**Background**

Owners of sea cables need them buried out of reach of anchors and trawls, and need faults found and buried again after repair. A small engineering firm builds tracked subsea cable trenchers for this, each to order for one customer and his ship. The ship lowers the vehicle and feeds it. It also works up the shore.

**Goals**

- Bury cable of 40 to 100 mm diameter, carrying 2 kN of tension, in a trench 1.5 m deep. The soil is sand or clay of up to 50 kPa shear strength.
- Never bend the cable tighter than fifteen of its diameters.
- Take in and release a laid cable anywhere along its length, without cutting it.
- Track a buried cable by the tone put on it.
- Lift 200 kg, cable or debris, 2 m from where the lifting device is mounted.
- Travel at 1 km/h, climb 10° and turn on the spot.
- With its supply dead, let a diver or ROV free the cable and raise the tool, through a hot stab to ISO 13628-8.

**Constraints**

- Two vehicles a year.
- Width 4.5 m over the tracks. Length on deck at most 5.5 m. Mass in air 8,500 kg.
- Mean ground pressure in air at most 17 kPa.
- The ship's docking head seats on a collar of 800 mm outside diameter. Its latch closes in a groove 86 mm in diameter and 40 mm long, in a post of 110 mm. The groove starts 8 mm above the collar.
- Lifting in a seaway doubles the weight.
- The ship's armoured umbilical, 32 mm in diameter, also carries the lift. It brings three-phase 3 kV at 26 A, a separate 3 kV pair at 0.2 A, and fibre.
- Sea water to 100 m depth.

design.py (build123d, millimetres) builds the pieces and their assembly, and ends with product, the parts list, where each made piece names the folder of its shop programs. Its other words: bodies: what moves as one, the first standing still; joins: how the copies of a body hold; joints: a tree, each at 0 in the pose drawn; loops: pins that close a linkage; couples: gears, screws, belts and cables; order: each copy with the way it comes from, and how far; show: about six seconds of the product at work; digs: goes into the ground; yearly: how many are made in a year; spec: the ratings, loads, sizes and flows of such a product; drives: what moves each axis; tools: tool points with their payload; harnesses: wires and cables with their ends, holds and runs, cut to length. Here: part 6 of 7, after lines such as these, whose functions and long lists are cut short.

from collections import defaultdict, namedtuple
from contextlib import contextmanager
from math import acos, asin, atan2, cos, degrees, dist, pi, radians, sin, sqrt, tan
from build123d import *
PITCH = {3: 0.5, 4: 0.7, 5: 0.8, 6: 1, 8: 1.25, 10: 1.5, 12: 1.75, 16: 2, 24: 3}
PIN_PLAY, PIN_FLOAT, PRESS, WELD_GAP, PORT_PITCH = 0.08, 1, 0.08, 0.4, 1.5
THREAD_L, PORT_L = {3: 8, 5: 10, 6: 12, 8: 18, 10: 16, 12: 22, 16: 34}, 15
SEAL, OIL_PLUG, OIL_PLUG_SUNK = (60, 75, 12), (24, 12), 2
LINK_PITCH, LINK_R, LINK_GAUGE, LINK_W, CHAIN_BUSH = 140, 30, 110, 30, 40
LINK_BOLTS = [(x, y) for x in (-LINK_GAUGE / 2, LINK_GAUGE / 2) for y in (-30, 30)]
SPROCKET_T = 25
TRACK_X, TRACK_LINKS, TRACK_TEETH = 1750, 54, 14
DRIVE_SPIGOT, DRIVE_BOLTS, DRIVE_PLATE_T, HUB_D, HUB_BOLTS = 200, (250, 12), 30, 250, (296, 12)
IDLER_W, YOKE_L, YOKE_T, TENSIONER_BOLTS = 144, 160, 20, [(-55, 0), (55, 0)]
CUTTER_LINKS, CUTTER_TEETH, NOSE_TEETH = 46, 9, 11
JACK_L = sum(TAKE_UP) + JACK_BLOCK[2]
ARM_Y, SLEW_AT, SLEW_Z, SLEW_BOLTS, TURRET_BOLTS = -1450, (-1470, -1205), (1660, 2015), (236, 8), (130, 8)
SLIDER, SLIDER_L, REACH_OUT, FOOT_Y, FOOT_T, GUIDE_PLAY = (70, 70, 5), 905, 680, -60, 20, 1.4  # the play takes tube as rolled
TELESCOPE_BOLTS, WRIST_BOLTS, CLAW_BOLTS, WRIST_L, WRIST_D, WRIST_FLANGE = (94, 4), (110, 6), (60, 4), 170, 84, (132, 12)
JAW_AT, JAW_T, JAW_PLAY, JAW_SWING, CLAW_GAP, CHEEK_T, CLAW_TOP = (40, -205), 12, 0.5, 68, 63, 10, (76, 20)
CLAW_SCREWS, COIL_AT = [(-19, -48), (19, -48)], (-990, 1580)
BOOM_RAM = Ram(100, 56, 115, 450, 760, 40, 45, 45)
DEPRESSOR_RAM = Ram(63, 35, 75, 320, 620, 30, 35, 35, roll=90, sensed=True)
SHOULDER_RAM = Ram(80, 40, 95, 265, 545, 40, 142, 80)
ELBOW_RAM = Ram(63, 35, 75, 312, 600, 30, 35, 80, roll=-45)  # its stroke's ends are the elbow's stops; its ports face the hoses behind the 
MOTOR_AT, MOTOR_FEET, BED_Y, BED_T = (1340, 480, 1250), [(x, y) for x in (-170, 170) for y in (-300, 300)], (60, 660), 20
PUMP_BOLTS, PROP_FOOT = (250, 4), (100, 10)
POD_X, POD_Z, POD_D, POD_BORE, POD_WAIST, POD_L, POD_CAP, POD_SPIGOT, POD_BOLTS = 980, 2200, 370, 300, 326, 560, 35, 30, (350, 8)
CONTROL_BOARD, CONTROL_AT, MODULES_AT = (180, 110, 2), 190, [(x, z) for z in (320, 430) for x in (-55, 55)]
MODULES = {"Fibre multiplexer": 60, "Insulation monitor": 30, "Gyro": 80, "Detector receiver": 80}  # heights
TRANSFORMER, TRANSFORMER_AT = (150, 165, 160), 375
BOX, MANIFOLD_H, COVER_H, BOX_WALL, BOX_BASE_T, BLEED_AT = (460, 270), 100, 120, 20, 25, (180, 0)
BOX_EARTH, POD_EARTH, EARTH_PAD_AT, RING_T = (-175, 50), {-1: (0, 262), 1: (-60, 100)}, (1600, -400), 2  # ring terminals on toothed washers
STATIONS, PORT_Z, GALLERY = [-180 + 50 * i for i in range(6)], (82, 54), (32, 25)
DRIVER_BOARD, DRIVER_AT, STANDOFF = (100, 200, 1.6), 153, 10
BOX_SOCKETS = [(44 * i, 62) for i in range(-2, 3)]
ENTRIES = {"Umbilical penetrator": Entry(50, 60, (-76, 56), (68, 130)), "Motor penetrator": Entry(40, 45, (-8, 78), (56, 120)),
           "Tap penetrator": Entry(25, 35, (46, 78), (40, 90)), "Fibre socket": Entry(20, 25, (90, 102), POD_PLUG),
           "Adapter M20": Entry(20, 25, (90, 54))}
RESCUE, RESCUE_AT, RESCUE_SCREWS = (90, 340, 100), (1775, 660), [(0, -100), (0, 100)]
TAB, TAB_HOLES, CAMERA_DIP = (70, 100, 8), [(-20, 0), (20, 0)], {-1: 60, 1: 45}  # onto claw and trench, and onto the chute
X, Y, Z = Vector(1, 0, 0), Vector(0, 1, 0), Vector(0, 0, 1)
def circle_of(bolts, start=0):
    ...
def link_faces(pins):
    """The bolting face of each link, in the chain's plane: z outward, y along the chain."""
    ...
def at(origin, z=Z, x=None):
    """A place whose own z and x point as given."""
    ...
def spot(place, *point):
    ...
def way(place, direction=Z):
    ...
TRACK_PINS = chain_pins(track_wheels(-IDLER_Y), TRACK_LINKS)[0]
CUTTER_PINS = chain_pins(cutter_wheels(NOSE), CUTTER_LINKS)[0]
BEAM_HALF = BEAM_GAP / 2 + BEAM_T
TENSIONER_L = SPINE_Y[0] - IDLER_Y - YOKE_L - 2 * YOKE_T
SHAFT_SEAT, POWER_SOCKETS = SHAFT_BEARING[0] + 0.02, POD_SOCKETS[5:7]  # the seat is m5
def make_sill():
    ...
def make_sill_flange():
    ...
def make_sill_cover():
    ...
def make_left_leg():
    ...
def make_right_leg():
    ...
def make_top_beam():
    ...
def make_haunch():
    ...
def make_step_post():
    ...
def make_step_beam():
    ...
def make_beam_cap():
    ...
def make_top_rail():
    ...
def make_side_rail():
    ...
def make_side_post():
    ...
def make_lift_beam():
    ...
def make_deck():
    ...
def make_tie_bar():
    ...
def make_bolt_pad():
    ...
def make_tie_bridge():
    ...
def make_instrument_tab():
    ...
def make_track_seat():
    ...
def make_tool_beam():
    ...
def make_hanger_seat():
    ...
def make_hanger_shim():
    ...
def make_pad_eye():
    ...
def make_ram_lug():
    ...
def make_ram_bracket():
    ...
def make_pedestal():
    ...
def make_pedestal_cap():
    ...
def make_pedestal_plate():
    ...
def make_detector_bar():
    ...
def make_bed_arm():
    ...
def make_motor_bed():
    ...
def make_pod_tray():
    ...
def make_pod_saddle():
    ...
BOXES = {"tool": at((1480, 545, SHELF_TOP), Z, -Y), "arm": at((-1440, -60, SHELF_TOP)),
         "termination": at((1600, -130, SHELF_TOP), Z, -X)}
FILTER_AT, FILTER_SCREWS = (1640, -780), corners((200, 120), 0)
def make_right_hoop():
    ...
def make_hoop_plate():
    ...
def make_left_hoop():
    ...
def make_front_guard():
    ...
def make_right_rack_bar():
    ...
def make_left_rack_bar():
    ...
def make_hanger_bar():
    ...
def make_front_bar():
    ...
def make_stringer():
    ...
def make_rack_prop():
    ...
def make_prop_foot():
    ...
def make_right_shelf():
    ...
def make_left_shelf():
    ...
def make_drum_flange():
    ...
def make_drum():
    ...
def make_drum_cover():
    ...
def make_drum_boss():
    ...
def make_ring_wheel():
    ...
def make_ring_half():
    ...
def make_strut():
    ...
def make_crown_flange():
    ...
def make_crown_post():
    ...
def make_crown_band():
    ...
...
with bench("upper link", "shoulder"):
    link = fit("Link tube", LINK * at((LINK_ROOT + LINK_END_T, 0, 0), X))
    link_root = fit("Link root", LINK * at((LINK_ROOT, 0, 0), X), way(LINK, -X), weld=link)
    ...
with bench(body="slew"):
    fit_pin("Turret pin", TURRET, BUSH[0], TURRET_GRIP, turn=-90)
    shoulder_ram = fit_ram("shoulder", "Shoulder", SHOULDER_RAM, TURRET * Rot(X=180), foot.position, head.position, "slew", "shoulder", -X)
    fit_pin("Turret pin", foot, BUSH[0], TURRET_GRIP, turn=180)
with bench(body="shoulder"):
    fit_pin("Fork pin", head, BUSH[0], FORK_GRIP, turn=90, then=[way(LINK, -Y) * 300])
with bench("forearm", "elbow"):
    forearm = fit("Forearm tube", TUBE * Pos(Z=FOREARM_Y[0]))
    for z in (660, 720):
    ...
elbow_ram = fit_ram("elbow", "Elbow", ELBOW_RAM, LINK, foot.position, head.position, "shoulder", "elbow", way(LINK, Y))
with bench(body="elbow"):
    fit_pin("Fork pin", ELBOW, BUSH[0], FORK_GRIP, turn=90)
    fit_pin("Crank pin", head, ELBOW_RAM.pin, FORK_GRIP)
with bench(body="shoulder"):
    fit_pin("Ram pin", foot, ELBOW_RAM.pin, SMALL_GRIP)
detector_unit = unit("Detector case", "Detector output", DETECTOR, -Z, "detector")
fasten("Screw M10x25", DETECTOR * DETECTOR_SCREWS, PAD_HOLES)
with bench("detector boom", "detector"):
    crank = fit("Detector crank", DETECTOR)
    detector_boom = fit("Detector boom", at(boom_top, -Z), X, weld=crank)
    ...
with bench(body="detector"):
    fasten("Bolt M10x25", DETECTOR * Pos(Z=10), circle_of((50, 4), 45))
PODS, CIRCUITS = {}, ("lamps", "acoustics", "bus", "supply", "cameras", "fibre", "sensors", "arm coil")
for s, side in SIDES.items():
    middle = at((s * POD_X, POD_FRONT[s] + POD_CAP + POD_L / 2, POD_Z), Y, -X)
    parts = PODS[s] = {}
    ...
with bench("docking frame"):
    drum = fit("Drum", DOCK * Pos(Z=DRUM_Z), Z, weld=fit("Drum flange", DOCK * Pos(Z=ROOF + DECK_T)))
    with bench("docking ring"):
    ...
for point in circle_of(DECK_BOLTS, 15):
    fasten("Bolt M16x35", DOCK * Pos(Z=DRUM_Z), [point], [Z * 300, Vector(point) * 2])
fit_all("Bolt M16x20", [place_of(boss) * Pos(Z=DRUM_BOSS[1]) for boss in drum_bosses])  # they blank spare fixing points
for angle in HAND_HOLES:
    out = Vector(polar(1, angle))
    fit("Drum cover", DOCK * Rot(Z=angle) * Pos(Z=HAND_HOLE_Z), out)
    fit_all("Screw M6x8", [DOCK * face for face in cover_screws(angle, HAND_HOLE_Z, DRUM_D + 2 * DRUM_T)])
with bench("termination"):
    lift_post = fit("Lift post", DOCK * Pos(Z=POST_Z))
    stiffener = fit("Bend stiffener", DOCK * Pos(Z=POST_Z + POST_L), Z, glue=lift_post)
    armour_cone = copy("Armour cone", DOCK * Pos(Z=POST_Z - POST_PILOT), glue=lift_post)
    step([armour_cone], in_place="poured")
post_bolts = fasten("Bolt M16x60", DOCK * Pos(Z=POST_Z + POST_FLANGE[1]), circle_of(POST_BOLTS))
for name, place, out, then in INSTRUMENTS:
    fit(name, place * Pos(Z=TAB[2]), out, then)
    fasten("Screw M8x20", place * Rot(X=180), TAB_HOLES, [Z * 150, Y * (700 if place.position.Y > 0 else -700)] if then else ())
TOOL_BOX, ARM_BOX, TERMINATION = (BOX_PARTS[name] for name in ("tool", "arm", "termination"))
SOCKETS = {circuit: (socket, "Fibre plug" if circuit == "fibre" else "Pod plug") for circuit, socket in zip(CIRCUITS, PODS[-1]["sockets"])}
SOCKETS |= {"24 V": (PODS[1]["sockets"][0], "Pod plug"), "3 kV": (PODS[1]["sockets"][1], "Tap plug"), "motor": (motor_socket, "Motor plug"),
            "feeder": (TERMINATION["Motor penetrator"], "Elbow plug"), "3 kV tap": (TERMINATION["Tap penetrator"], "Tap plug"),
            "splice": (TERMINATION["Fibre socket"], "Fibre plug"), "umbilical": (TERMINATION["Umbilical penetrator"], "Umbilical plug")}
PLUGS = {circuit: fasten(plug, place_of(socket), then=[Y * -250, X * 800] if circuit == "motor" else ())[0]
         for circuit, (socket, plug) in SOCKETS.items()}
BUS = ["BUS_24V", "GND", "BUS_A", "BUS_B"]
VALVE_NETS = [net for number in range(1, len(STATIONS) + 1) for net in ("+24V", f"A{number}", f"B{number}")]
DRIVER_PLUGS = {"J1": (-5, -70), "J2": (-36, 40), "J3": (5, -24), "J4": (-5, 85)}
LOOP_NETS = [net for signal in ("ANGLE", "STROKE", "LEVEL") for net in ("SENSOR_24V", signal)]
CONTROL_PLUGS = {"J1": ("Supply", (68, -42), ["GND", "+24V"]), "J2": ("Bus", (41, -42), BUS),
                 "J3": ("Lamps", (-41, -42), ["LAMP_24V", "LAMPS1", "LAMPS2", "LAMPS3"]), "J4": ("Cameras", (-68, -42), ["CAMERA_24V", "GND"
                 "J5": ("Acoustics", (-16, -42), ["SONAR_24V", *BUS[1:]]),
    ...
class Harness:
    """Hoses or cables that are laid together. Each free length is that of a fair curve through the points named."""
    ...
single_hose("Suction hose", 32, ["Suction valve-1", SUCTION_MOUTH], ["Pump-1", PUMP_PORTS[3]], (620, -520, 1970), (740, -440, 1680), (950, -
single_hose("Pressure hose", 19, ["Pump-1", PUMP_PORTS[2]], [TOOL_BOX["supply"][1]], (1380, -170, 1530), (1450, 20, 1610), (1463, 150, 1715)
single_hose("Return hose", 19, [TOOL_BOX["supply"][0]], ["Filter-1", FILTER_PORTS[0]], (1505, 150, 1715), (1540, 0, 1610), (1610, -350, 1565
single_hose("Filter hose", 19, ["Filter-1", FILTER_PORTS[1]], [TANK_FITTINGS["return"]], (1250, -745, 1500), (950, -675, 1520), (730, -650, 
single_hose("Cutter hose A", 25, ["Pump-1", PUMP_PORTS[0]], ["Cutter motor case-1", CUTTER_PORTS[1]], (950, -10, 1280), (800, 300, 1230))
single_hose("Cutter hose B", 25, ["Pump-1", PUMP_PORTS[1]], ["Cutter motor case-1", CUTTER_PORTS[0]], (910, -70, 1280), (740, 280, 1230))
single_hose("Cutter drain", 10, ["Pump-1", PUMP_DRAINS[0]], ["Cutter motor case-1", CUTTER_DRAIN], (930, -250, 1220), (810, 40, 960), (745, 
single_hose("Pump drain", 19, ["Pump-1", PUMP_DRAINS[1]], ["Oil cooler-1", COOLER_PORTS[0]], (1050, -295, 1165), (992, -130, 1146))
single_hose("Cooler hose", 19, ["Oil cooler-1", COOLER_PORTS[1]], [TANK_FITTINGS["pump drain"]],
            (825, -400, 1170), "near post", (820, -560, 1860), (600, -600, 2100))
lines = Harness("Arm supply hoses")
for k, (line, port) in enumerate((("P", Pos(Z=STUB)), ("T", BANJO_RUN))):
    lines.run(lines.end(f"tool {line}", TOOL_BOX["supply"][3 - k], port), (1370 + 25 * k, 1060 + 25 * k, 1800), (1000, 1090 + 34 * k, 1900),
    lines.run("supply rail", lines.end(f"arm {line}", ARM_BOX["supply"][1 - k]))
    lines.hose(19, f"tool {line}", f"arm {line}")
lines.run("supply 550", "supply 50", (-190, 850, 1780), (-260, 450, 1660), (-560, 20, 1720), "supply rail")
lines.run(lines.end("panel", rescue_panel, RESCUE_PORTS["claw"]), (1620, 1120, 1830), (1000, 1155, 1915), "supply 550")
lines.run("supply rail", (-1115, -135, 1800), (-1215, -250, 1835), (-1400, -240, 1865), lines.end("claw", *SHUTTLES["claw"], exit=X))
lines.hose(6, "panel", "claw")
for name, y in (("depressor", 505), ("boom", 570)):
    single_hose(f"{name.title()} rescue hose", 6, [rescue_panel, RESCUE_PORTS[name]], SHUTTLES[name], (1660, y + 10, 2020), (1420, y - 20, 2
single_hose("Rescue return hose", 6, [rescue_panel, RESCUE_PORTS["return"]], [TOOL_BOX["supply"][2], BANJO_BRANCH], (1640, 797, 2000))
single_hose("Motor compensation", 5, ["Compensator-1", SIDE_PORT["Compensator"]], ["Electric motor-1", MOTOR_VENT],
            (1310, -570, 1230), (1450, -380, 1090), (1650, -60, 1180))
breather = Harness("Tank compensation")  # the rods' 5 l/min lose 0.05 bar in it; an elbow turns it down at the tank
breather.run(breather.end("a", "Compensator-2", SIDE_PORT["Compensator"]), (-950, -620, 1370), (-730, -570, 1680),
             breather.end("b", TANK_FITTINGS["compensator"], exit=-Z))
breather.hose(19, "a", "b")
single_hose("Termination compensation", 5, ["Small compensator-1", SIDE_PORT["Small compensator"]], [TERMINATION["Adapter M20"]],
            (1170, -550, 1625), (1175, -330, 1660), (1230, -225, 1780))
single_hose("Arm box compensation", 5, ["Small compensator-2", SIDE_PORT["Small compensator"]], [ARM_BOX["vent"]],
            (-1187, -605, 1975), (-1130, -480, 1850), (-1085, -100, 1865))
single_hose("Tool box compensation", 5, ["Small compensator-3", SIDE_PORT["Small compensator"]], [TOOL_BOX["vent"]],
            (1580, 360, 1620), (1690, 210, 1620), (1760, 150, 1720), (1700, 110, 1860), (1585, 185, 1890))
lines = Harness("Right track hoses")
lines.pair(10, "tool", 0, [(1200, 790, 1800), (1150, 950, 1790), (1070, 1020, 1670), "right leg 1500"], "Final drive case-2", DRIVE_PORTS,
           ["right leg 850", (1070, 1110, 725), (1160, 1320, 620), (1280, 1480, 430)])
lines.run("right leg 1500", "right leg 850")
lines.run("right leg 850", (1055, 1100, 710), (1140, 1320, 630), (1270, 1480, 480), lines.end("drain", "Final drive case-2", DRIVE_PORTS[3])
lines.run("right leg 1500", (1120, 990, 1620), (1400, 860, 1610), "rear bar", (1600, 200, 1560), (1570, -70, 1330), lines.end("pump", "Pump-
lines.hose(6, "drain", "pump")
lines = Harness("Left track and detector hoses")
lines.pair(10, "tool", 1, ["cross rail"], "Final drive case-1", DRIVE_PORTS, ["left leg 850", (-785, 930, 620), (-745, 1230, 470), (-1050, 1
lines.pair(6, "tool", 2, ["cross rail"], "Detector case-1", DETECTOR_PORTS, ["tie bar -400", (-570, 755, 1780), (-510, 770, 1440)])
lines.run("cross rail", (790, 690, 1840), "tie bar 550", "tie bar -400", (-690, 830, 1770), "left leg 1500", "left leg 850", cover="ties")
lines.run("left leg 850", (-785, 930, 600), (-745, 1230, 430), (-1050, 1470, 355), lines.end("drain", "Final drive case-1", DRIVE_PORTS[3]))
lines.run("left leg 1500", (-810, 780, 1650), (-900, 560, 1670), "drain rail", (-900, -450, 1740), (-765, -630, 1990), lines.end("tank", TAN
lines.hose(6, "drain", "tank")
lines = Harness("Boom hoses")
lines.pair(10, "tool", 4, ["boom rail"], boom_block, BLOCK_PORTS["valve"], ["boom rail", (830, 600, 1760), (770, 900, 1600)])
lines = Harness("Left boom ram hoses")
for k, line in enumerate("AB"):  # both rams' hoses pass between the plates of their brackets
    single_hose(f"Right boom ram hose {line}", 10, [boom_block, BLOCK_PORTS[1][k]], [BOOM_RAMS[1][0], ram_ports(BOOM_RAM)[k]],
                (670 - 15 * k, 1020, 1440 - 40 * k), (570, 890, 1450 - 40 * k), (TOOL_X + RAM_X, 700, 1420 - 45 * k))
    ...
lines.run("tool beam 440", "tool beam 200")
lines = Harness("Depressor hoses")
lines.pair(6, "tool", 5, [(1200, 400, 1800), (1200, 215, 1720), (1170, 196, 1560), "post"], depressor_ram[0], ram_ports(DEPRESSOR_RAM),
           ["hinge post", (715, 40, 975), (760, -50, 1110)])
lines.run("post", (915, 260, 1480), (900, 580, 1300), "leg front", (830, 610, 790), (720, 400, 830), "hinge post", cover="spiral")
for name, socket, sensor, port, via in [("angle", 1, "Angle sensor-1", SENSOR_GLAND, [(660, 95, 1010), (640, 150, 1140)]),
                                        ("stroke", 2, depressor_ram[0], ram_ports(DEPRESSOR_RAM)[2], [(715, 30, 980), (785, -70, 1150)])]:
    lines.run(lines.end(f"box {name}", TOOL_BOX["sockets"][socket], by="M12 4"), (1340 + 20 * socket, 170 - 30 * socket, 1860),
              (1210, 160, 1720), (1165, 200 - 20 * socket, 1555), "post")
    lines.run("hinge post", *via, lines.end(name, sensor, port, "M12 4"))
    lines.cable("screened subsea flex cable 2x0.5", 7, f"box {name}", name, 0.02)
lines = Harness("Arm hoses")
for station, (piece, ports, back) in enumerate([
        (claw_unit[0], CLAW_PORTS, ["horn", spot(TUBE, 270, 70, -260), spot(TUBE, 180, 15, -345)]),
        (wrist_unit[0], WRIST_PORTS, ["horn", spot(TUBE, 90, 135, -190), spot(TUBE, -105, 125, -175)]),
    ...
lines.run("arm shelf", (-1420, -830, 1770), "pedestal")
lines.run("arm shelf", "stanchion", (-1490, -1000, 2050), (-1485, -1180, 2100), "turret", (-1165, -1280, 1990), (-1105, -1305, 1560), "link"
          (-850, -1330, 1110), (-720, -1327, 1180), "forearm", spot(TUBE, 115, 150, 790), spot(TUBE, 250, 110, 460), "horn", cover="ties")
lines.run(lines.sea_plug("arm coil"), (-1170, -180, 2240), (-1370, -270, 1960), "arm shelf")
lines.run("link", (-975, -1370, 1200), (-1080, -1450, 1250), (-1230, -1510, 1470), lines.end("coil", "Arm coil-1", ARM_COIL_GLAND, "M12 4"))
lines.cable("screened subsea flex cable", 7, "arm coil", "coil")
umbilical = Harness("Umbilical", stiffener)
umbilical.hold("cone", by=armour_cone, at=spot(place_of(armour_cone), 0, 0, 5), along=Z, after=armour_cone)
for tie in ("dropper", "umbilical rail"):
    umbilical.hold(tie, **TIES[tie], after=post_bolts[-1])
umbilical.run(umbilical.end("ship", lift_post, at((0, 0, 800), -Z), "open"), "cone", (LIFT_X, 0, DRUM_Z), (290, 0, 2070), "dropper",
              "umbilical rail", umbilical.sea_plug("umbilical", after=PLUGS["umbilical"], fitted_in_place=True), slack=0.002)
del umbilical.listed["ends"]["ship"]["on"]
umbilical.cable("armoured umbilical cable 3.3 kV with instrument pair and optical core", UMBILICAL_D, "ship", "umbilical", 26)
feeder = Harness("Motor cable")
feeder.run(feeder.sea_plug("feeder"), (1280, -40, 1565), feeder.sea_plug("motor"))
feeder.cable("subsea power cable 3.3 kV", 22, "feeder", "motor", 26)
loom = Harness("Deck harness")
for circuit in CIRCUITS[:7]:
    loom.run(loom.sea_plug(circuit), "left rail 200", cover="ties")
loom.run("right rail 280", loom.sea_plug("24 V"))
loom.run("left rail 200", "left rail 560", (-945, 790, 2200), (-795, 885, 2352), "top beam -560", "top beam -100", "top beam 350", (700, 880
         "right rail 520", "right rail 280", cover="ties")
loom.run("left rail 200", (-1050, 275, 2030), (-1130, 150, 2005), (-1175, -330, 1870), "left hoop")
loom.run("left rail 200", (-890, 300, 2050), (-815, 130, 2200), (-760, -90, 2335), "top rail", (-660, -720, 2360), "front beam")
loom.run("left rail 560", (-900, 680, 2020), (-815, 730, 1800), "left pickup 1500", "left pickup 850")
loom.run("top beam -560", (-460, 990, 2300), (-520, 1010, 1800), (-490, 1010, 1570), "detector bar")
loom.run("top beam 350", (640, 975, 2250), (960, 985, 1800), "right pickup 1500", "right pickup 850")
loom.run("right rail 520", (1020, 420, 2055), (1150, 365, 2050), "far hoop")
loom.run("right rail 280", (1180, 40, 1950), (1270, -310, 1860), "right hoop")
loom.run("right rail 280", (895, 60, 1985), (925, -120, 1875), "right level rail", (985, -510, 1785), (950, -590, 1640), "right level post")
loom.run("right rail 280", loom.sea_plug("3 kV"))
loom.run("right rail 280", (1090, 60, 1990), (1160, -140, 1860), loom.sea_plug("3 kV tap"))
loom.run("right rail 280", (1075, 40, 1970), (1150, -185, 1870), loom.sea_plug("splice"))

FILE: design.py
for name, piece, port, via in [
        ("motor level", "Compensator-1", LEVEL_PORT["Compensator"], ["right level post", (1130, -615, 1235)]),
        ("box level", "Small compensator-1", LEVEL_PORT["Small compensator"], ["right level post", (1110, -600, 1310), (1280, -620, 1340)]),
        ("tool box", TOOL_BOX["sockets"][0], Pos(Z=STUB), ["right rail 280", (1130, 120, 2020), (1340, 130, 1940)]),
        ("arm box", ARM_BOX["sockets"][0], Pos(Z=STUB), ["left rail 200", (-1060, 290, 2000), (-1100, 150, 1930), (-1080, -70, 1895)]),
        ("sonar", "Sonar-1", SIDE_PORT["Sonar"], ["right hoop", (1240, -400, 2200)]),
        ("beacon", "Beacon-1", SIDE_PORT["Beacon"], ["left hoop", (-1330, -330, 2050), (-1490, -340, 2090)]),
        ("pan and tilt", "Pan and tilt camera-1", SIDE_PORT["Pan and tilt camera"], ["left hoop", (-1340, -440, 2030), (-1490, -440, 2090)]),
        ("camera 1", "Camera-1", SIDE_PORT["Camera"], ["front beam", (-190, -990, 2270)]),
        ("camera 2", "Camera-2", SIDE_PORT["Camera"], ["top beam -100", (130, 975, 2330), (225, 990, 2220)]),
        ("camera 3", "Camera-3", SIDE_PORT["Camera"], ["far hoop", (1800, 390, 2040), (1895, 400, 2100)]),
        ("lamp 1", "Lamp-1", SIDE_PORT["Lamp"], ["right hoop", (1400, -480, 2110), (1570, -560, 2155)]),
        ("lamp 2", "Lamp-2", SIDE_PORT["Lamp"], ["right hoop", (1340, -480, 2090), (1370, -570, 2145)]),
        ("lamp 3", "Lamp-3", SIDE_PORT["Lamp"], ["far hoop", (1570, 395, 2050), (1640, 402, 2105)]),
        ("lamp 4", "Lamp-4", SIDE_PORT["Lamp"], ["left rail 560", (-1100, 660, 2070), (-1520, 570, 2130), (-1575, 470, 2155)]),
        ("lamp 5", "Lamp-5", SIDE_PORT["Lamp"], ["top beam -560", (-340, 975, 2330), (-255, 1015, 2255)]),
        ("lamp 6", "Lamp-6", SIDE_PORT["Lamp"], ["top beam -560", (-420, 790, 2335), (-350, 690, 2220)]),
        ("left pickup", "Final drive case-1", DRIVE_PORTS[2], ["left pickup 850", (-800, 880, 640), (-750, 1230, 520), (-1050, 1470, 460)]),
        ("right pickup", "Final drive case-2", DRIVE_PORTS[2], ["right pickup 850", (960, 1110, 715), (1090, 1330, 600), (1270, 1480, 370)]),
        ("search coil", "Search coil-1", COIL_GLAND, ["detector bar", (-200, 1050, 1540), (-150, 1150, 1330), "detector boom"]),
        ("swash", "Pump-1", SWASH_GLAND, ["right rail 280", (1120, 130, 1930), (1200, 90, 1700), (1335, -20, 1620)])]:
    plug = "M12 4" if "level" in name else "M17" if "box" in name else "M12 8"
    loom.run(*via, loom.end(name, piece, port, plug, keyed="by its label and length"))
loom.cable("subsea power cable 2x4 with signal pair", 14, "supply", "24 V", 18)
loom.cable("subsea power cable 3.3 kV", 14, "3 kV tap", "3 kV", 0.2)
loom.cable("armoured fibre with signal pair", 6, "fibre", "splice")
for circuit, kind, d, amps, names in [
        ("bus", "screened subsea cable 4x1.5", 9, 4.8, "tool box, arm box"), ("acoustics", "screened subsea flex cable 4x0.5", 7, 0.3, "sonar, beacon"),
        ("cameras", "screened subsea video cable", 7, 0.5, "pan and tilt, camera 1, camera 2, camera 3"),
        ("lamps", "subsea cable 2x0.75", 7, 0.9, "lamp 1, lamp 2, lamp 3, lamp 4, lamp 5, lamp 6"),
        ("sensors", "screened subsea flex cable 4x0.5", 7, 0.1, "left pickup, right pickup, search coil"),
        ("sensors", "screened subsea flex cable 2x0.25", 5, 0.02, "motor level, box level"),
        ("sensors", "screened subsea cable 6x0.5", 8, 0.9, "swash")]:
    for name in names.split(", "):
        loom.cable(kind, d, circuit, name, amps)

# The other three compensators report to the nearest valve box.
levels = Harness("Arm box level cables")
levels.run(levels.end("tank", "Compensator-2", LEVEL_PORT["Compensator"], "M12 4"), (-1110, -585, 1260), "left level post",
           (-955, -590, 1640), (-985, -510, 1780), "left level rail")
levels.run(levels.end("box", "Small compensator-2", LEVEL_PORT["Small compensator"], "M12 4"), (-1260, -600, 1780), (-1100, -520, 1770), "left level rail")
for name, socket in (("tank", 2), ("box", 3)):
    levels.run("left level rail", (-1020, -200, 1850), (-1060, BOX_SOCKETS[socket][0] - 85, 1920),
               levels.end(f"socket {socket}", ARM_BOX["sockets"][socket], by="M12 4", keyed="by its label and length"))
    levels.cable("screened subsea flex cable 2x0.25", 5, name, f"socket {socket}", 0.02)
level = Harness("Tool box level cable")
level.run(level.end("box", "Small compensator-3", LEVEL_PORT["Small compensator"], "M12 4"), (1750, 340, 1410), (1785, 175, 1580), (1770, 125, 1720),
          "level shelf", (1550, 110, 1840), level.end("socket", TOOL_BOX["sockets"][3], by="M12 4", keyed="by its label and length"))
level.cable("screened subsea flex cable 2x0.25", 5, "box", "socket", 0.02)

# Inside the valve boxes
BOX_TAIL, POD_TAIL = (at((0, 0, -wall), -Z) for wall in (BOX_WALL, POD_CAP + POD_SPIGOT))
for name in ("tool", "arm"):
    parts, top = BOX_PARTS[name], BOXES[name] * Pos(Z=MANIFOLD_H)
    loom = Harness(f"{name.title()} valve loom", parts["gasket"])
    behind = loom.plug("J2", parts["board"], DRIVER_PLUGS["J2"])
    for station, x in reversed(list(enumerate(STATIONS))):
        valve = loom.end(f"valve {station + 1}", parts["valves"][station], at(VALVE_SOCKET, Z, Y), "JST XH 3", keyed="by its label and length")
        loom.run(behind, *[(x + 32, 48, 60)] * (behind != "J2"), (x + 14, 14, 86), valve, frame=top)
        loom.wires("J2", valve, VALVE_NETS[3 * station:3 * station + 3], "AWG22", [0.8], 3 * station + 1)
        if station > 1:
            fork = loom.hold(f"fork {station}", at=spot(top, x, 60, 47), along=way(top, X))
            loom.run(behind, *[(x + 30, 52, 52)] * (behind == "J2"), fork, frame=top, cover="ties")
            behind = fork
    tail = Harness(f"{name.title()} box tail", parts["gasket"])
    tail.run(tail.plug("J1", parts["board"], DRIVER_PLUGS["J1"], 18), (140, -74, 66), (170, -84, 76), tail.end("bus", parts["sockets"][0], BOX_TAIL, "lead"), frame=top)
    tail.wires("J1", "bus", BUS, "AWG16", [4.8, 4.8, 0.1])
    tail = Harness(f"{name.title()} box sensor tail", parts["gasket"])
    tail.plug("J3", parts["board"], DRIVER_PLUGS["J3"])
    for k, socket in list(parts["sockets"].items())[1:]:
        tail.run("J3", (154, 14 * k - 44, 62), (178, 36 * k - 74, 82), tail.end(f"socket {k}", socket, BOX_TAIL, "lead"), frame=top, cover="twisted")
        tail.wires("J3", f"socket {k}", LOOP_NETS[2 * k - 2:2 * k], "AWG22", [0.02], 2 * k - 1)
    lead = Harness(f"{name.title()} box probe lead", parts["gasket"])
    lead.run(lead.plug("J4", parts["board"], DRIVER_PLUGS["J4"]), (160, 95, 48), lead.probe(parts["probe"]), frame=top, cover="twisted")
    lead.wires("J4", "probe", ["LEAK", "GND"], "AWG24", [0.001])

# Inside the termination box
for name, entry, nets, amps in [("Umbilical cores", "Umbilical penetrator", "L1 L2 L3 PE I1 I2", 26), ("Motor cores", "Motor penetrator", "L1 L2 L3 PE", 26),
                                ("Transformer cores", "Tap penetrator", "I1 I2 PE", 0.2)]:
    tail = Harness(name, TERMINATION["gasket"])
    tail.run(tail.end("block", TERMINATION["block"], at((25, 0.7 * ENTRIES[entry].at[0], 35), X), "screw"), tail.end("gland", TERMINATION[entry], BOX_TAIL, "lead"))
    tail.cores("block", "gland", nets.split(), amps)
lead = Harness("Termination probe lead", TERMINATION["gasket"])
lead.run(lead.end("gland", TERMINATION["Fibre socket"], Pos(0, -6) * BOX_TAIL, "lead"), lead.probe(TERMINATION["probe"]), cover="twisted")
lead.wires("gland", "probe", ["BOX_LEAK", "GND"], "AWG24", [0.001])
# The umbilical's fibre is coupled to the deck's in the block's tray.
for name, entry, beside, y, via in [("Umbilical fibre", "Umbilical penetrator", 18, 50, (110, -15, 105)), ("Deck fibre", "Fibre socket", 0, 65, (90, 90, 105))]:
    tail = Harness(name, TERMINATION["gasket"])
    tail.run(tail.end("tray", TERMINATION["block"], at((25, y, 54), X), "LC", keyed="by its label"), via,
             tail.end("gland", TERMINATION[entry], Pos(0, beside) * BOX_TAIL, "lead"), frame=BOXES["termination"])
    tail.cable("fibre", 2, "tray", "gland")

# Earth leads
box, tray = BOXES["termination"], PODS[1]["shelf"]
lead = Harness("Box earth", TERMINATION["gasket"])
lead.run(lead.end("a", TERMINATION["block"], at((-25, 50, 20), -X), "screw"), lead.earth("b", TERMINATION["earths"][0], 6, way(box, X)))
bond = Harness("Frame earth")  # tinned; both its lugs are potted over once they are tight
bond.run(bond.earth("a", TERMINATION["earths"][1], 10, -Y), (1830, -320, 1745), (1760, -395, 1746), bond.earth("b", frame_earth, 10, X))
tail = Harness("Pod earth", PODS[1]["last"])
terminal = at((POD_EARTH[1][0], TRANSFORMER_AT - TRANSFORMER[1] / 2, 30), -Y)
tail.run(tail.end("a", "Transformer-1", terminal, "screw"), tail.earth("b", PODS[1]["earth"], 6, way(tray, Y)))
sense = Harness("Monitor earth", PODS[-1]["last"])
sense.run(sense.end("a", "Insulation monitor-1", at((-40, 15, 15), -X), "screw"), (-3, 315, 10),
          sense.earth("b", PODS[-1]["earth"], 6, way(tray, Y)), frame=PODS[-1]["shelf"])
for harness, size in ((lead, 6), (bond, 16), (tail, 1.5), (sense, 0.75)):
    harness.listed["wires"].append(["PE", "a.1", "b.1", f"{size} mm2 PTFE green-yellow"])

# Inside the pods
output, feed = (Harness(name, PODS[1]["last"]) for name in ("Transformer output", "Transformer input"))

for tail, socket, (x, _) in zip((output, feed), PODS[1]["sockets"], POWER_SOCKETS):
    terminals = at((x * 1.5, TRANSFORMER_AT - TRANSFORMER[1] / 2, 120), -Y)
    tail.run(tail.end("unit", "Transformer-1", terminals, "screw"), tail.end("socket", socket, POD_TAIL, "lead"))
output.wires("unit", "socket", ["GND", "+24V"], "AWG12", [18])
output.run(output.probe(PODS[1]["probe"]), "socket", cover="twisted")
output.wires("probe", "socket", ["POWER_LEAK", "GND"], "AWG24", [0.001], onto=3)
feed.cores("unit", "socket", ["I1", "I2", "PE"], 0.2)

shelf, control = PODS[-1]["shelf"], PODS[-1]["board"]
tails = {circuit: Harness(f"Pod tail, {circuit}", PODS[-1]["last"]) for circuit in CIRCUITS}
for circuit, tail in tails.items():
    tail.end("socket", SOCKETS[circuit][0], POD_TAIL, "lead")
for ref, (name, (x, y), nets) in CONTROL_PLUGS.items():
    if name in MODULES:
        lead, (u, v), height = Harness(f"{name} lead", PODS[-1]["last"]), MODULES_AT[list(MODULES).index(name)], MODULES[name]
        module = lead.end("module", f"{name}-1", Pos(x - u, -20, height), "JST XH 4", keyed="by its label and length")
        lead.run(lead.plug(ref, control, (x, y)), (x, (CONTROL_AT + y + 2 * (v - 20)) / 3, height + 35), module, frame=shelf, cover="twisted")
        lead.wires(ref, module, nets, "AWG22", [0.4, 0.4, 0.1])
    elif name == "Probe":
        lead = Harness("Pod probe lead", PODS[-1]["last"])
        lead.run(lead.plug(ref, control, (x, y)), (-90, 130, 50), (-45, 80, 45), lead.probe(PODS[-1]["probe"]), frame=shelf, cover="twisted")
        lead.wires(ref, "probe", nets, "AWG24", [0.001])
    else:
        tail = tails[name.lower()]
        size, amps = {"J1": ("AWG12", [18]), "J2": ("AWG16", [9.6, 9.6, 0.1]), "J3": ("AWG18", [5, 1.7])}.get(ref, ("AWG22", [1]))
        tail.run("socket", tail.plug(ref, control, (x, y), 25 if ref == "J1" else 14), cover="twisted")
        tail.wires(ref, "socket", nets, size, amps, onto=len(tail.listed["wires"]) + 1)
for circuit, module, x, kind, by in (("cameras", "Fibre multiplexer", -28, "video cable", "M12 8"), ("fibre", "Fibre multiplexer", 35, "fibre", "LC"),
                                     ("sensors", "Detector receiver", -8, "screened cable", "M12 8"), ("arm coil", "Detector receiver", 28, "screened cable", "M12 4")):
    tail = tails[circuit]
    tail.run("socket", tail.end("module", f"{module}-1", at((x, -35, MODULES[module] - 10), -Y), by))
    tail.cable(kind, 2 if kind == "fibre" else 5, "socket", "module")

# ---------------------------------------------------------------- materials, finishes and what is bought
STEEL, STAINLESS, ALUMINIUM, WEAR_STEEL = "structural steel S355", "stainless steel 316", "aluminium 6061-T6", "wear steel 450 HB"
GREY, PALE, DARK, BLUE, YELLOW = "#a3a3b0 paint", "#c6c6d0 paint", "#3a3640 paint", "#5fa5c8 paint", "#e0ae4e paint"
RUST, OLIVE, NAVY = "#7a4034 paint", "#5e5442 paint", "#223a7c paint"


def made(material, finish, names):
    return {name: {"folder": name.lower().replace(" ", "_"), "material": material, "finish": finish} for name in names.split(", ")}


def bought(what, kg, finish, *threads, material="steel"):
    return {"bought": what, "grams": kg * 1000, "material": material, "finish": finish, "threads": [t for group in threads for t in group]}


def threaded(face, points, d, depth, pitch=None, male=False):
    return [{"male": male, "d": d, "pitch": pitch or PITCH[d], "from": spot(face, *p), "to": spot(face, *p, -depth)} for p in points]


def stud(d, length, pitch=1.5, face=Pos()):
    return threaded(face, [(0, 0)], d, length, pitch, male=True)


def ram_pieces(name, ram, barrel_kg, rod_kg, finish, valve="load-holding valve, 200 bar"):
    what = f"subsea hydraulic cylinder {ram.bore}/{ram.rod} x {ram.stroke}, eyes for {ram.pin} mm pins, {valve}"
    return {f"{name} barrel": bought(what, barrel_kg, finish), f"{name} rod": bought(what, rod_kg, "chrome")}


WAYS = {"Umbilical penetrator": "3.6 kV 40 A, six poles and one optical way", "Motor penetrator": "3.6 kV 40 A, four poles",
        "Tap penetrator": "3.6 kV 5 A, three poles", "Fibre socket": "one optical way and two contacts"}


def receptacle(name, kg, stem=""):
    d, nose = ENTRIES[name][:2]
    return bought(f"subsea dry-mate bulkhead connector M{d} x 1.5, {WAYS[name]}{stem}", kg, "stainless steel",
                  stud(d, BOX_WALL), stud(d + 3, nose - d / 2, 1, Pos(Z=nose)), material=STAINLESS)


def cable_plug(name, kg, form="straight"):
    d, nose = ENTRIES[name][:2]
    return bought(f"subsea dry-mate {form} plug with locking sleeve, {WAYS[name]}", kg, "black rubber",
                  threaded(Pos(Z=nose), [(0, 0)], d + 3, nose - d / 2, 1), material="PVC")


def chain_threads(pins):
    return [t for face in link_faces(pins) for t in threaded(face, LINK_BOLTS, 12, 26)]


UNDER = at((0, 0, 0), -Z)
ON_TAB = threaded(UNDER, TAB_HOLES, 8, 16)
FINAL_DRIVE = "track final drive: 45 cm3 axial piston motor, 45:1 planetary gearbox with compensator port, spring brake, face seals, speed pickup, 200 bar"
RADIAL_MOTOR = "radial piston hydraulic motor 1400 cm3, hollow shaft 70 with two keyways, 200 bar"
ROTARY = "helical hydraulic rotary actuator {} N m at 200 bar, with bearings and load-holding valve"
TELESCOPE_RAM = f"subsea hydraulic cylinder 40/25 x {REACH_OUT}, head flange, rod with 21 hexagon, load-holding valve, 200 bar"
CLAW_RAM = "hydraulic block cylinder 40/20 x 54, load-holding valve, 200 bar"
INDUCTION_MOTOR = "oil-filled subsea induction motor 3 kV 110 kW 1470 rpm, keyed hollow shaft 45"
TANDEM_PUMP = ("tandem axial piston pump, 125 cm3 reversible closed loop with charge pump and flushing valve and 71 cm3 compensated, "
               "with relief valves and pressure and temperature transmitters, 200 bar")
ROLLER_BEARING = "spherical roller bearing 22216, 80 x 140 x 33"  # in oil, behind cassette seals; the housings' flanges are bedded on sealant

PIECES = {
    **made(STEEL, GREY, "Sill, Sill flange, Sill cover, Left leg, Right leg, Top beam, Haunch, Step post, Step beam, Beam cap, Top rail, "
           "Side rail, Side post, Lift beam, Deck, Tie bar, Bolt pad, Tie bridge, Instrument tab, Track seat, Tool beam, Hanger seat, "
           "Pedestal, Pedestal cap, Pedestal plate, Detector bar, Bed arm, Motor bed, Pod tray, Pod saddle, Right hoop, Left hoop, Right rack bar, "
           "Left rack bar, Hanger bar, Stringer, Dropper, Rack prop, Prop foot, Right shelf, Left shelf, Drum flange, Ring wheel, Crown flange, Crown post, "
           "Entry collar, Dock guard, Guard rail, Outrigger, Outrigger flange, Turret cheek, Elbow eye, Tank hanger, Ram bracket, "
           "Stool, Stool top, Pad eye, Drum cover, Hoop plate"),
    **made(STEEL, PALE, "Front bar, Front guard, Strut, Crown band, Turret top, Coil bracket"),
    **made(STEEL, DARK, "Drum, Drum boss, Ring half, Track side, Fork rib, Track spine, Bulkhead, Drive plate, Yoke arm, Yoke back, Hanger, Carrier plate"),
    **made(STEEL, RUST, "Boom side, Boom cheek, Boom flange, Cross box, Tower, Hinge tower, Hinge post, Hinge cheek, Post lug, Ram lug, "
           "Rail stop, Jack block, Nose plate, Motor plate, Bearing cover"),
    **made(STEEL, YELLOW, "Trough shell, Sole cradle, Pad cradle, Keel, Sole, Trough pad, Mouth rim, Chute plate, Chute floor, Chute side, "
           "Chute rim, Depressor wall, Depressor bow, Bow web, Torque box, Depressor arm, Hinge boss, Rim strip, Rub strip, Hood, Gable, "
           "Knob, Hood rib, Lift plate, Side key, Key rib, Heel web, Trough web"),
    **made(STEEL, BLUE, "Link tube, Link root, Link end, Shoulder fork, Shoulder boss, Link lug, Forearm tube, Forearm lug, Forearm top, "
           "Stow collar, Slider, Slider foot, Hose horn, Claw top, Claw cheek"),
    **made(STEEL, OLIVE, "Tank shell, Tank band, Tank end, Suction end, Fill boss"),
    **made(WEAR_STEEL, DARK, "Track sprocket, Cutter sprocket, Nose wheel, Wear rail, Shoe spar"),
    **made(WEAR_STEEL, "#96625c paint", "Jaw"),
    **made("alloy steel 42CrMo4", DARK, "Track roller, Idler, Nose hub, Cutter shaft, Trunnion, Lift post"),  # bought quenched and tempered
    **made("alloy steel 42CrMo4", RUST, "Pick holder"),
    **made("alloy steel 42CrMo4", "chrome", "Boom ram pin, Ram pin, Turret pin, Fork pin, Crank pin, Jaw pin, Claw cross pin"),
    **made(STAINLESS, "stainless steel", "Roller axle, Idler axle, Nose axle, Hinge pin, Cable roller axle, Cable roller, Pin cap, Small pin cap, "
           "Axle cap, Keeper, Small keeper, Hanger shim, Jaw spacer, Pod strap, Detector crank, Detector boom, Detector foot"),
    **made("phosphor bronze", "bronze", "Bush, Trunnion bush, End collar, Idler collar"),
    **made("PA6", "#53515e plastic", "Track shoe"),
    **made("acetal (POM)", "black plastic", "Slide guide, Roller bush"),
    **made(ALUMINIUM, "grey anodised aluminium", "Pod tube, Pod cap, Control cap, Power cap, Manifold, Box cover, Termination box, Termination lid"),
    **made("aluminium 5052-H32", "aluminium", "Chassis"),
    **made("rubber NBR", "black rubber", "Box gasket, Pod liner"),
    **made("FR4", "green", "Control board, Valve driver board"),
    # Bolts and screws are A4-80, and go in with thread locker; only the depressor's lock bolt, moved at each loading, is greased and drawn tight. Hubs are filled to the plug, with no air left in them.
    **{name: {"bought": name.replace("Bolt", "ISO4017").replace("Screw", "ISO4762"), "material": STAINLESS, "finish": "stainless steel"}
       for name in PLACES if name.startswith(("Bolt M", "Screw M"))},
    "Jack screw": bought(f"socket screw M12 x {JACK_L}, threaded to the head", 0.11, "stainless steel", stud(12, JACK_L, PITCH[12]), material=STAINLESS),
    "Nut": {"bought": "ISO7040 M12", "material": STAINLESS},
    "Washer": {"bought": "ISO7089 M16", "material": STAINLESS},
    "O-ring": {"bought": "ORING 292x5", "material": "rubber NBR"},
    "Collar O-ring": {"bought": "ORING 40x3", "material": "rubber NBR"},
    "Standoff": bought("brass board spacer M3 x 10 with stud", 0.002, "brass", stud(3, 6, 0.5),
                       threaded(Pos(Z=STANDOFF), [(0, 0)], 3, 7), material="brass"),
    "Shaft key": bought("parallel key DIN 6885 A 20 x 12 x 140, C45+C", 0.26, "steel"),
    "Wheel dowel": {"bought": "ISO2338 16x45", "material": STAINLESS},
    "Plate dowel": {"bought": "ISO2338 12x36", "material": STAINLESS},
    "Grease nipple": bought("flush grease nipple DIN 3405 M8", 0.003, "stainless steel", stud(8, 7, PITCH[8]), material=STAINLESS),
    "Hub compensator": bought("flush screw-in diaphragm compensator 3 ml, M24 x 1.5", 0.035, "stainless steel", stud(*OIL_PLUG), material=STAINLESS),
    "Collar screw": bought("socket set screw M8 with dog point", 0.007, "stainless steel", stud(8, YOKE_T, PITCH[8]), material=STAINLESS),
    "Hose band": bought("stainless band clamp 12 x 0.8 with buckle", 0.04, "stainless steel", material=STAINLESS) | {"flexible": True},
    "Chafe wrap": bought("self-amalgamating rubber tape 70 wide, in four turns", 0.14, "black rubber", material="rubber EPDM"),
    "Shoulder screw": bought("shoulder screw ISO 7379 16 x 40, M12", 0.11, "stainless steel", stud(12, 18, PITCH[12]), material=STAINLESS),
    "Armour cone": bought("wire rope socketing resin, with the armour's wires", 0.9, "grey plastic", material="resin"),
    "Bend stiffener": bought("polyurethane bend stiffener for 32 mm cable", 0.8, "black rubber", material="TPU"),
    "Hub seal": bought("cassette seal for mud and water 60 x 75 x 12", 0.06, "black rubber", material="rubber NBR"),
    "Shaft seal": bought("cassette seal for mud and water 90 x 110 x 12", 0.11, "black rubber", material="rubber NBR"),
    "Bearing inner ring": bought(ROLLER_BEARING, 1.1, "steel"),
    "Bearing outer ring": bought(ROLLER_BEARING, 1, "steel"),
    "Track chain": bought(f"crawler chain {TRACK_LINKS * LINK_PITCH} mm long, pitch {LINK_PITCH}, boron steel", 205, DARK, chain_threads(TRACK_PINS)),
    "Cutter chain": bought(f"crawler chain {CUTTER_LINKS * LINK_PITCH} mm long, pitch {LINK_PITCH}, boron steel", 175, RUST, chain_threads(CUTTER_PINS)),
    "Pick": bought("carbide-tipped round-shank pick 25 with friction sleeve and puller groove", 0.35, RUST),
    "Anode": bought("bolt-on zinc anode 200 x 70 x 35", 2.5, "zinc", material="zinc"),
    "Final drive case": bought(FINAL_DRIVE, 62, DARK, threaded(UNDER * Pos(Z=BEAM_HALF), circle_of(DRIVE_BOLTS), 16, 30),
                               threaded(GEAR_OIL_PORT, [(0, 0)], 14, PORT_L, PORT_PITCH)),
    "Final drive hub": bought(FINAL_DRIVE, 58, DARK, threaded(Pos(Z=-SPROCKET_T / 2), circle_of(HUB_BOLTS), 16, 28)),
    "Tensioner": bought("track adjuster: grease cylinder with enclosed recoil unit, 40 kN", 22, DARK,
                        threaded(UNDER, TENSIONER_BOLTS, 12, 24), threaded(Pos(Z=TENSIONER_L), TENSIONER_BOLTS, 12, 24)),
    "Cutter motor case": bought(RADIAL_MOTOR, 82, DARK),
    "Cutter motor rotor": bought(RADIAL_MOTOR, 6.5, "steel"),
    **ram_pieces("Boom", BOOM_RAM, 22, 16, "#8a6428 paint"),
    **ram_pieces("Depressor", DEPRESSOR_RAM, 9, 5.8, DARK, "load-holding and pressure-reducing valves, stroke transducer 4 to 20 mA, 120 bar"),
    "Boom valve block": bought("distributor block with throttle check valves and ports for two cylinders, 200 bar", 6.5, DARK),
    "Oil cooler": bought("immersed finned-tube oil cooler, cupronickel, 15 kW at 35 K over the sea", 16, DARK),
    "Bearing compensator": bought("screw-in spring-loaded oil compensator 50 ml, 0.3 bar, M14 x 1.5", 0.4, "stainless steel", stud(14, 12), material=STAINLESS),
    "Drive compensator": bought("screw-in spring-loaded oil compensator 250 ml, 0.4 bar, M14 x 1.5", 1.1, "stainless steel", stud(14, 12), material=STAINLESS),
    **ram_pieces("Shoulder", SHOULDER_RAM, 14, 8, GREY),
    **ram_pieces("Elbow", ELBOW_RAM, 8, 6, GREY),
    "Slew case": bought(ROTARY.format(3000), 45, GREY),
    "Slew output": bought(ROTARY.format(3000), 24, GREY, threaded(Pos(Z=SLEW_H), circle_of(TURRET_BOLTS), 16, 26)),
    "Wrist case": bought(ROTARY.format(300), 4, BLUE),
    "Wrist output": bought(ROTARY.format(300), 1.7, BLUE, threaded(UNDER * Pos(Z=WRIST_L), circle_of(CLAW_BOLTS, 45), 12, 24)),
    "Detector case": bought(ROTARY.format(1000), 9, DARK),
    "Detector output": bought(ROTARY.format(1000), 2, DARK, threaded(Pos(), circle_of((50, 4), 45), 10, 18)),
    "Telescope barrel": bought(TELESCOPE_RAM, 8, "white paint"),
    "Telescope rod": bought(TELESCOPE_RAM, 3.6, "chrome", stud(16, FOOT_T - 1, 2, Pos(Z=-TELESCOPE_ROD))),
    "Claw barrel": bought(CLAW_RAM, 2.4, RUST, *(threaded(Pos(Z=s * (CLAW_GAP / 2 - 6) + 6), CLAW_SCREWS, 8, 12) for s in SIDES)),
    "Claw rod": bought(CLAW_RAM, 0.5, "chrome"),
    "Electric motor": bought(INDUCTION_MOTOR, 570, DARK,
                             threaded(UNDER * Pos(Z=-MOTOR_SOLE), MOTOR_FEET, 16, 30), threaded(at((0, -450, 0), -Y), circle_of(PUMP_BOLTS, 45), 16, 30),
                             threaded(MOTOR_GLAND, [(0, 0)], ENTRIES["Motor penetrator"].d, BOX_WALL + 3, PORT_PITCH)),
    "Electric motor rotor": bought(INDUCTION_MOTOR, 150, "steel"),
    "Pump": bought(TANDEM_PUMP, 80, DARK),
    "Pump shaft": bought(TANDEM_PUMP, 15, "steel"),
    "Filter": bought("duplex return filter 10 micron 120 l/min", 42, "#4c4a50 paint", threaded(Pos(), FILTER_SCREWS, 10, 24)),
    "Suction valve": bought("ball valve DN32, M42 x 1.5 stud and hose tail", 1.6, "stainless steel", stud(42, 18),
                            material=STAINLESS),
    "Valve": bought("proportional 4/3 directional valve ISO 4401 size 03, A and B to tank at centre, 24 V 0.8 A", 2, "black paint"),
    "Compensator": bought("rolling-diaphragm oil compensator 8 l, 0.35 to 0.7 bar, relief valve, level transducer 4 to 20 mA", 17, NAVY, ON_TAB,
                          material="acetal (POM)"),
    "Small compensator": bought("rolling-diaphragm oil compensator 1.3 l, 0.35 to 0.7 bar, level transducer 4 to 20 mA", 3.5, NAVY, ON_TAB,
                                material="acetal (POM)"),
    "Sonar": bought("scanning sonar head 24 V 6 W", 2, BLUE, ON_TAB, material="aluminium"),
    "Beacon": bought("acoustic positioning beacon with depth sensor and standby battery 24 V 5 W", 1.6, PALE, ON_TAB, material="aluminium"),
    "Lamp": bought("subsea LED lamp 24 V 20 W", 1.2, PALE, ON_TAB, material="aluminium"),
    "Camera": bought("subsea video camera 24 V 4 W", 1.4, PALE, ON_TAB, material="aluminium"),
    "Pan and tilt camera": bought("subsea video camera with internal pan and tilt 24 V 12 W", 8, GREY, ON_TAB, material="aluminium"),
    "Search coil": bought("potted three-axis cable tracking coil", 11, DARK, threaded(Pos(), [(0, -55), (0, 55)], 8, 16), material="PVC"),
    "Arm coil": bought("potted fault-finding coil 250", 5, "#b4b2c2 plastic", ON_TAB, material="PVC"),
    "Angle sensor": bought("sealed inclinometer 24 V, 4 to 20 mA", 0.4, "stainless steel", material=STAINLESS),
    "Transformer": bought("transformer rectifier 3 kV to 24 V DC 600 W, output fused 20 A", 19, "grey paint"),
    "Fibre multiplexer": bought("video and data fibre multiplexer 24 V 8 W", 0.3, "aluminium", material="aluminium"),
    "Insulation monitor": bought("insulation monitor 24 V 2 W", 0.2, "aluminium", material="aluminium"),
    "Gyro": bought("heading, pitch and roll sensor 24 V 6 W", 0.7, "aluminium", material="aluminium"),
    "Detector receiver": bought("cable tone receiver 24 V 4 W", 0.3, "aluminium", material="aluminium"),
    "Terminal block": bought("terminal block 3.6 kV 60 A, 6 poles, with two 1 A instrument fuses and fibre tray with LC coupler", 0.8, "brown plastic", material="bakelite"),
    "Pod socket": bought("wet-mateable bulkhead connector M20 x 1.5, long stem", 0.2, "stainless steel", stud(20, 20), stud(23, 15, 1, Pos(Z=STUB)), material=STAINLESS),
    "Pod plug": bought("wet-mateable plug, up to 16 contacts, moulded in polyurethane onto one to six cables", 0.15, "black rubber",
                            threaded(Pos(Z=STUB), [(0, 0)], 23, 15, 1), material="PVC"),
    "Box socket": bought("wet-mateable bulkhead connector M20 x 1.5", 0.14, "stainless steel", stud(20, BOX_WALL), material=STAINLESS),
    "Umbilical penetrator": receptacle("Umbilical penetrator", 1),
    "Motor penetrator": receptacle("Motor penetrator", 0.55),
    "Tap penetrator": receptacle("Tap penetrator", 0.2),
    "Pod penetrator": receptacle("Tap penetrator", 0.3, ", long stem"),
    "Fibre socket": receptacle("Fibre socket", 0.14),
    "Pod fibre socket": receptacle("Fibre socket", 0.2, ", long stem"),
    "Umbilical plug": cable_plug("Umbilical penetrator", 0.9),
    "Motor plug": cable_plug("Motor penetrator", 0.6),

    "Elbow plug": cable_plug("Motor penetrator", 0.8, "right-angle"),
    "Tap plug": cable_plug("Tap penetrator", 0.2),
    "Fibre plug": cable_plug("Fibre socket", 0.2),
    "Box probe": bought("water probe with M6 stud, 5 V", 0.005, "black plastic", stud(6, 8, PITCH[6]), material="PVC"),
    "Pod probe": bought("water probe with M6 stud and stem, 5 V", 0.007, "black plastic", stud(6, 8, PITCH[6]), material="PVC"),
    "Pod vent": bought("subsea relief valve 0.3 bar with vacuum test port, M14 x 1.5", 0.05, "stainless steel", stud(14, 14), material=STAINLESS),
    "Rescue panel": bought("ISO 13628-8 dual-port hot stab receptacle with dummy stab and three vented paddle valves, 200 bar", 22, PALE,
                           threaded(UNDER, RESCUE_SCREWS, 10, 20), material=STAINLESS),
    "Shuttle valve": bought("banjo shuttle valve M14 x 1.5, 200 bar", 0.2, "stainless steel", stud(14, 12), material=STAINLESS),
    "Return tee": bought("banjo tee M24 x 1.5 with captive seals", 0.3, "stainless steel", stud(24, 12), material=STAINLESS),
    "Port plug": bought("screw plug M14 x 1.5 with captive seal", 0.03, "stainless steel", stud(14, 14), material=STAINLESS),
    "Blanking plug": bought("screw plug M20 x 1.5 with captive seal", 0.06, "stainless steel", stud(20, 14), material=STAINLESS),
    "Fill plug": bought("screw plug M24 x 1.5 with captive seal", 0.09, "stainless steel", stud(24, 14), material=STAINLESS),
    **{f"Adapter M{d}": bought(f"hydraulic hose adapter M{d} x 1.5 with captive seal", d * 0.003, "stainless steel", stud(d, 12), material=STAINLESS)
       for d in (14, 20, 24)},
}


def copies(name, piece):
    return [place * piece for place in PLACES[name]]


if __name__ == "__main__":
    assembly = Compound(children=[
        *copies("Sill", make_sill()),  # Sill
        *copies("Sill flange", make_sill_flange()),  # Sill flange
        *copies("Sill cover", make_sill_cover()),  # Sill cover
        *copies("Left leg", make_left_leg()),  # Left leg
        *copies("Right leg", make_right_leg()),  # Right leg
        *copies("Top beam", make_top_beam()),  # Top beam
        *copies("Haunch", make_haunch()),  # Haunch
        *copies("Step post", make_step_post()),  # Step post
        *copies("Step beam", make_step_beam()),  # Step beam
        *copies("Beam cap", make_beam_cap()),  # Beam cap
        *copies("Top rail", make_top_rail()),  # Top rail
        *copies("Side rail", make_side_rail()),  # Side rail
        *copies("Side post", make_side_post()),  # Side post
        *copies("Lift beam", make_lift_beam()),  # Lift beam
        *copies("Deck", make_deck()),  # Deck
        *copies("Tie bar", make_tie_bar()),  # Tie bar
        *copies("Bolt pad", make_bolt_pad()),  # Bolt pad
        *copies("Tie bridge", make_tie_bridge()),  # Tie bridge
        *copies("Instrument tab", make_instrument_tab()),  # Instrument tab
        *copies("Track seat", make_track_seat()),  # Track seat
        *copies("Tool beam", make_tool_beam()),  # Tool beam
        *copies("Hanger seat", make_hanger_seat()),  # Hanger seat
        *copies("Pedestal", make_pedestal()),  # Pedestal
        *copies("Pedestal cap", make_pedestal_cap()),  # Pedestal cap
        *copies("Pedestal plate", make_pedestal_plate()),  # Pedestal plate
        *copies("Detector bar", make_detector_bar()),  # Detector bar
        *copies("Bed arm", make_bed_arm()),  # Bed arm
        *copies("Motor bed", make_motor_bed()),  # Motor bed
        *copies("Pod tray", make_pod_tray()),  # Pod tray
        *copies("Pod saddle", make_pod_saddle()),  # Pod saddle
        *copies("Right hoop", make_right_hoop()),  # Right hoop
        *copies("Left hoop", make_left_hoop()),  # Left hoop
        *copies("Right rack bar", make_right_rack_bar()),  # Right rack bar
        *copies("Left rack bar", make_left_rack_bar()),  # Left rack bar
        *copies("Hanger bar", make_hanger_bar()),  # Hanger bar
        *copies("Stringer", make_stringer()),  # Stringer
        *copies("Dropper", make_dropper()),  # Dropper
        *copies("Rack prop", make_rack_prop()),  # Rack prop
        *copies("Prop foot", make_prop_foot()),  # Prop foot
        *copies("Right shelf", make_right_shelf()),  # Right shelf
        *copies("Left shelf", make_left_shelf()),  # Left shelf
        *copies("Drum flange", make_drum_flange()),  # Drum flange
        *copies("Ring wheel", make_ring_wheel()),  # Ring wheel
        *copies("Crown flange", make_crown_flange()),  # Crown flange
        *copies("Crown post", make_crown_post()),  # Crown post
        *copies("Entry collar", make_entry_collar()),  # Entry collar
        *copies("Dock guard", make_dock_guard()),  # Dock guard
        *copies("Guard rail", make_guard_rail()),  # Guard rail
        *copies("Outrigger", make_outrigger()),  # Outrigger
        *copies("Outrigger flange", make_outrigger_flange()),  # Outrigger flange
        *copies("Turret cheek", make_turret_cheek()),  # Turret cheek
        *copies("Elbow eye", make_elbow_eye()),  # Elbow eye
        *copies("Tank hanger", make_tank_hanger()),  # Tank hanger
        *copies("Ram bracket", make_ram_bracket()),  # Ram bracket
        *copies("Stool", make_stool()),  # Stool
        *copies("Stool top", make_stool_top()),  # Stool top
        *copies("Pad eye", make_pad_eye()),  # Pad eye
        *copies("Drum cover", make_drum_cover()),  # Drum cover
        *copies("Hoop plate", make_hoop_plate()),  # Hoop plate
        *copies("Front bar", make_front_bar()),  # Front bar
        *copies("Front guard", make_front_guard()),  # Front guard
        *copies("Strut", make_strut()),  # Strut
        *copies("Crown band", make_crown_band()),  # Crown band
        *copies("Turret top", make_turret_top()),  # Turret top
        *copies("Coil bracket", make_coil_bracket()),  # Coil bracket
        *copies("Drum", make_drum()),  # Drum
        *copies("Drum boss", make_drum_boss()),  # Drum boss
        *copies("Ring half", make_ring_half()),  # Ring half
        *copies("Track side", make_track_side()),  # Track side
        *copies("Fork rib", make_fork_rib()),  # Fork rib
        *copies("Track spine", make_track_spine()),  # Track spine
        *copies("Bulkhead", make_bulkhead()),  # Bulkhead
        *copies("Drive plate", make_drive_plate()),  # Drive plate
        *copies("Yoke arm", make_yoke_arm()),  # Yoke arm
        *copies("Yoke back", make_yoke_back()),  # Yoke back
        *copies("Hanger", make_hanger()),  # Hanger
        *copies("Carrier plate", make_carrier_plate()),  # Carrier plate
        *copies("Boom side", make_boom_side()),  # Boom side
        *copies("Boom cheek", make_boom_cheek()),  # Boom cheek
        *copies("Boom flange", make_boom_flange()),  # Boom flange
        *copies("Cross box", make_cross_box()),  # Cross box
        *copies("Tower", make_tower()),  # Tower
        *copies("Hinge tower", make_hinge_tower()),  # Hinge tower
        *copies("Hinge post", make_hinge_post()),  # Hinge post
        *copies("Hinge cheek", make_hinge_cheek()),  # Hinge cheek
        *copies("Post lug", make_post_lug()),  # Post lug
        *copies("Ram lug", make_ram_lug()),  # Ram lug
        *copies("Rail stop", make_rail_stop()),  # Rail stop
        *copies("Jack block", make_jack_block()),  # Jack block
        *copies("Nose plate", make_nose_plate()),  # Nose plate
        *copies("Motor plate", make_motor_plate()),  # Motor plate
        *copies("Bearing cover", make_bearing_cover()),  # Bearing cover
        *copies("Trough shell", make_trough_shell()),  # Trough shell
        *copies("Sole cradle", make_sole_cradle()),  # Sole cradle
        *copies("Pad cradle", make_pad_cradle()),  # Pad cradle
        *copies("Keel", make_keel()),  # Keel
        *copies("Sole", make_sole()),  # Sole
        *copies("Trough pad", make_trough_pad()),  # Trough pad
        *copies("Mouth rim", make_mouth_rim()),  # Mouth rim
        *copies("Chute plate", make_chute_plate()),  # Chute plate
        *copies("Chute floor", make_chute_floor()),  # Chute floor
        *copies("Chute side", make_chute_side()),  # Chute side
        *copies("Chute rim", make_chute_rim()),  # Chute rim
        *copies("Depressor wall", make_depressor_wall()),  # Depressor wall
        *copies("Depressor bow", make_depressor_bow()),  # Depressor bow
        *copies("Bow web", make_bow_web()),  # Bow web
        *copies("Torque box", make_torque_box()),  # Torque box
        *copies("Depressor arm", make_depressor_arm()),  # Depressor arm
        *copies("Hinge boss", make_hinge_boss()),  # Hinge boss
        *copies("Rim strip", make_rim_strip()),  # Rim strip
        *copies("Rub strip", make_rub_strip()),  # Rub strip
        *copies("Hood", make_hood()),  # Hood
        *copies("Gable", make_gable()),  # Gable
        *copies("Knob", make_knob()),  # Knob
        *copies("Hood rib", make_hood_rib()),  # Hood rib
        *copies("Lift plate", make_lift_plate()),  # Lift plate
        *copies("Side key", make_side_key()),  # Side key
        *copies("Key rib", make_key_rib()),  # Key rib
        *copies("Heel web", make_heel_web()),  # Heel web
        *copies("Trough web", make_trough_web()),  # Trough web
        *copies("Link tube", make_link_tube()),  # Link tube
        *copies("Link root", make_link_root()),  # Link root
        *copies("Link end", make_link_end()),  # Link end
        *copies("Shoulder fork", make_shoulder_fork()),  # Shoulder fork
        *copies("Shoulder boss", make_shoulder_boss()),  # Shoulder boss
        *copies("Link lug", make_link_lug()),  # Link lug
        *copies("Forearm tube", make_forearm_tube()),  # Forearm tube
        *copies("Forearm lug", make_forearm_lug()),  # Forearm lug
        *copies("Forearm top", make_forearm_top()),  # Forearm top
        *copies("Stow collar", make_stow_collar()),  # Stow collar
        *copies("Slider", make_slider()),  # Slider
        *copies("Slider foot", make_slider_foot()),  # Slider foot
        *copies("Hose horn", make_hose_horn()),  # Hose horn
        *copies("Claw top", make_claw_top()),  # Claw top
        *copies("Claw cheek", make_claw_cheek()),  # Claw cheek
        *copies("Tank shell", make_tank_shell()),  # Tank shell
        *copies("Tank band", make_tank_band()),  # Tank band
        *copies("Tank end", make_tank_end()),  # Tank end
        *copies("Suction end", make_suction_end()),  # Suction end
        *copies("Fill boss", make_fill_boss()),  # Fill boss
        *copies("Track sprocket", make_track_sprocket()),  # Track sprocket
        *copies("Cutter sprocket", make_cutter_sprocket()),  # Cutter sprocket
        *copies("Nose wheel", make_nose_wheel()),  # Nose wheel
        *copies("Wear rail", make_wear_rail()),  # Wear rail
        *copies("Shoe spar", make_shoe_spar()),  # Shoe spar
        *copies("Jaw", make_jaw()),  # Jaw
        *copies("Track roller", make_track_roller()),  # Track roller
        *copies("Idler", make_idler()),  # Idler
        *copies("Nose hub", make_nose_hub()),  # Nose hub
        *copies("Cutter shaft", make_cutter_shaft()),  # Cutter shaft
        *copies("Trunnion", make_trunnion()),  # Trunnion
        *copies("Lift post", make_lift_post()),  # Lift post
        *copies("Pick holder", make_pick_holder()),  # Pick holder
        *copies("Boom ram pin", make_boom_ram_pin()),  # Boom ram pin
        *copies("Ram pin", make_ram_pin()),  # Ram pin
        *copies("Turret pin", make_turret_pin()),  # Turret pin
        *copies("Fork pin", make_fork_pin()),  # Fork pin
        *copies("Crank pin", make_crank_pin()),  # Crank pin
        *copies("Jaw pin", make_jaw_pin()),  # Jaw pin
        *copies("Claw cross pin", make_claw_cross_pin()),  # Claw cross pin
        *copies("Roller axle", make_roller_axle()),  # Roller axle
        *copies("Idler axle", make_idler_axle()),  # Idler axle
        *copies("Nose axle", make_nose_axle()),  # Nose axle
        *copies("Hinge pin", make_hinge_pin()),  # Hinge pin
        *copies("Cable roller axle", make_cable_roller_axle()),  # Cable roller axle
        *copies("Cable roller", make_cable_roller()),  # Cable roller
        *copies("Pin cap", make_pin_cap()),  # Pin cap
        *copies("Small pin cap", make_small_pin_cap()),  # Small pin cap
        *copies("Axle cap", make_axle_cap()),  # Axle cap
        *copies("Keeper", make_keeper()),  # Keeper
        *copies("Small keeper", make_small_keeper()),  # Small keeper
        *copies("Hanger shim", make_hanger_shim()),  # Hanger shim
        *copies("Jaw spacer", make_jaw_spacer()),  # Jaw spacer
        *copies("Pod strap", make_pod_strap()),  # Pod strap
        *copies("Detector crank", make_detector_crank()),  # Detector crank
        *copies("Detector boom", make_detector_boom()),  # Detector boom
        *copies("Detector foot", make_detector_foot()),  # Detector foot
        *copies("Bush", make_bush()),  # Bush
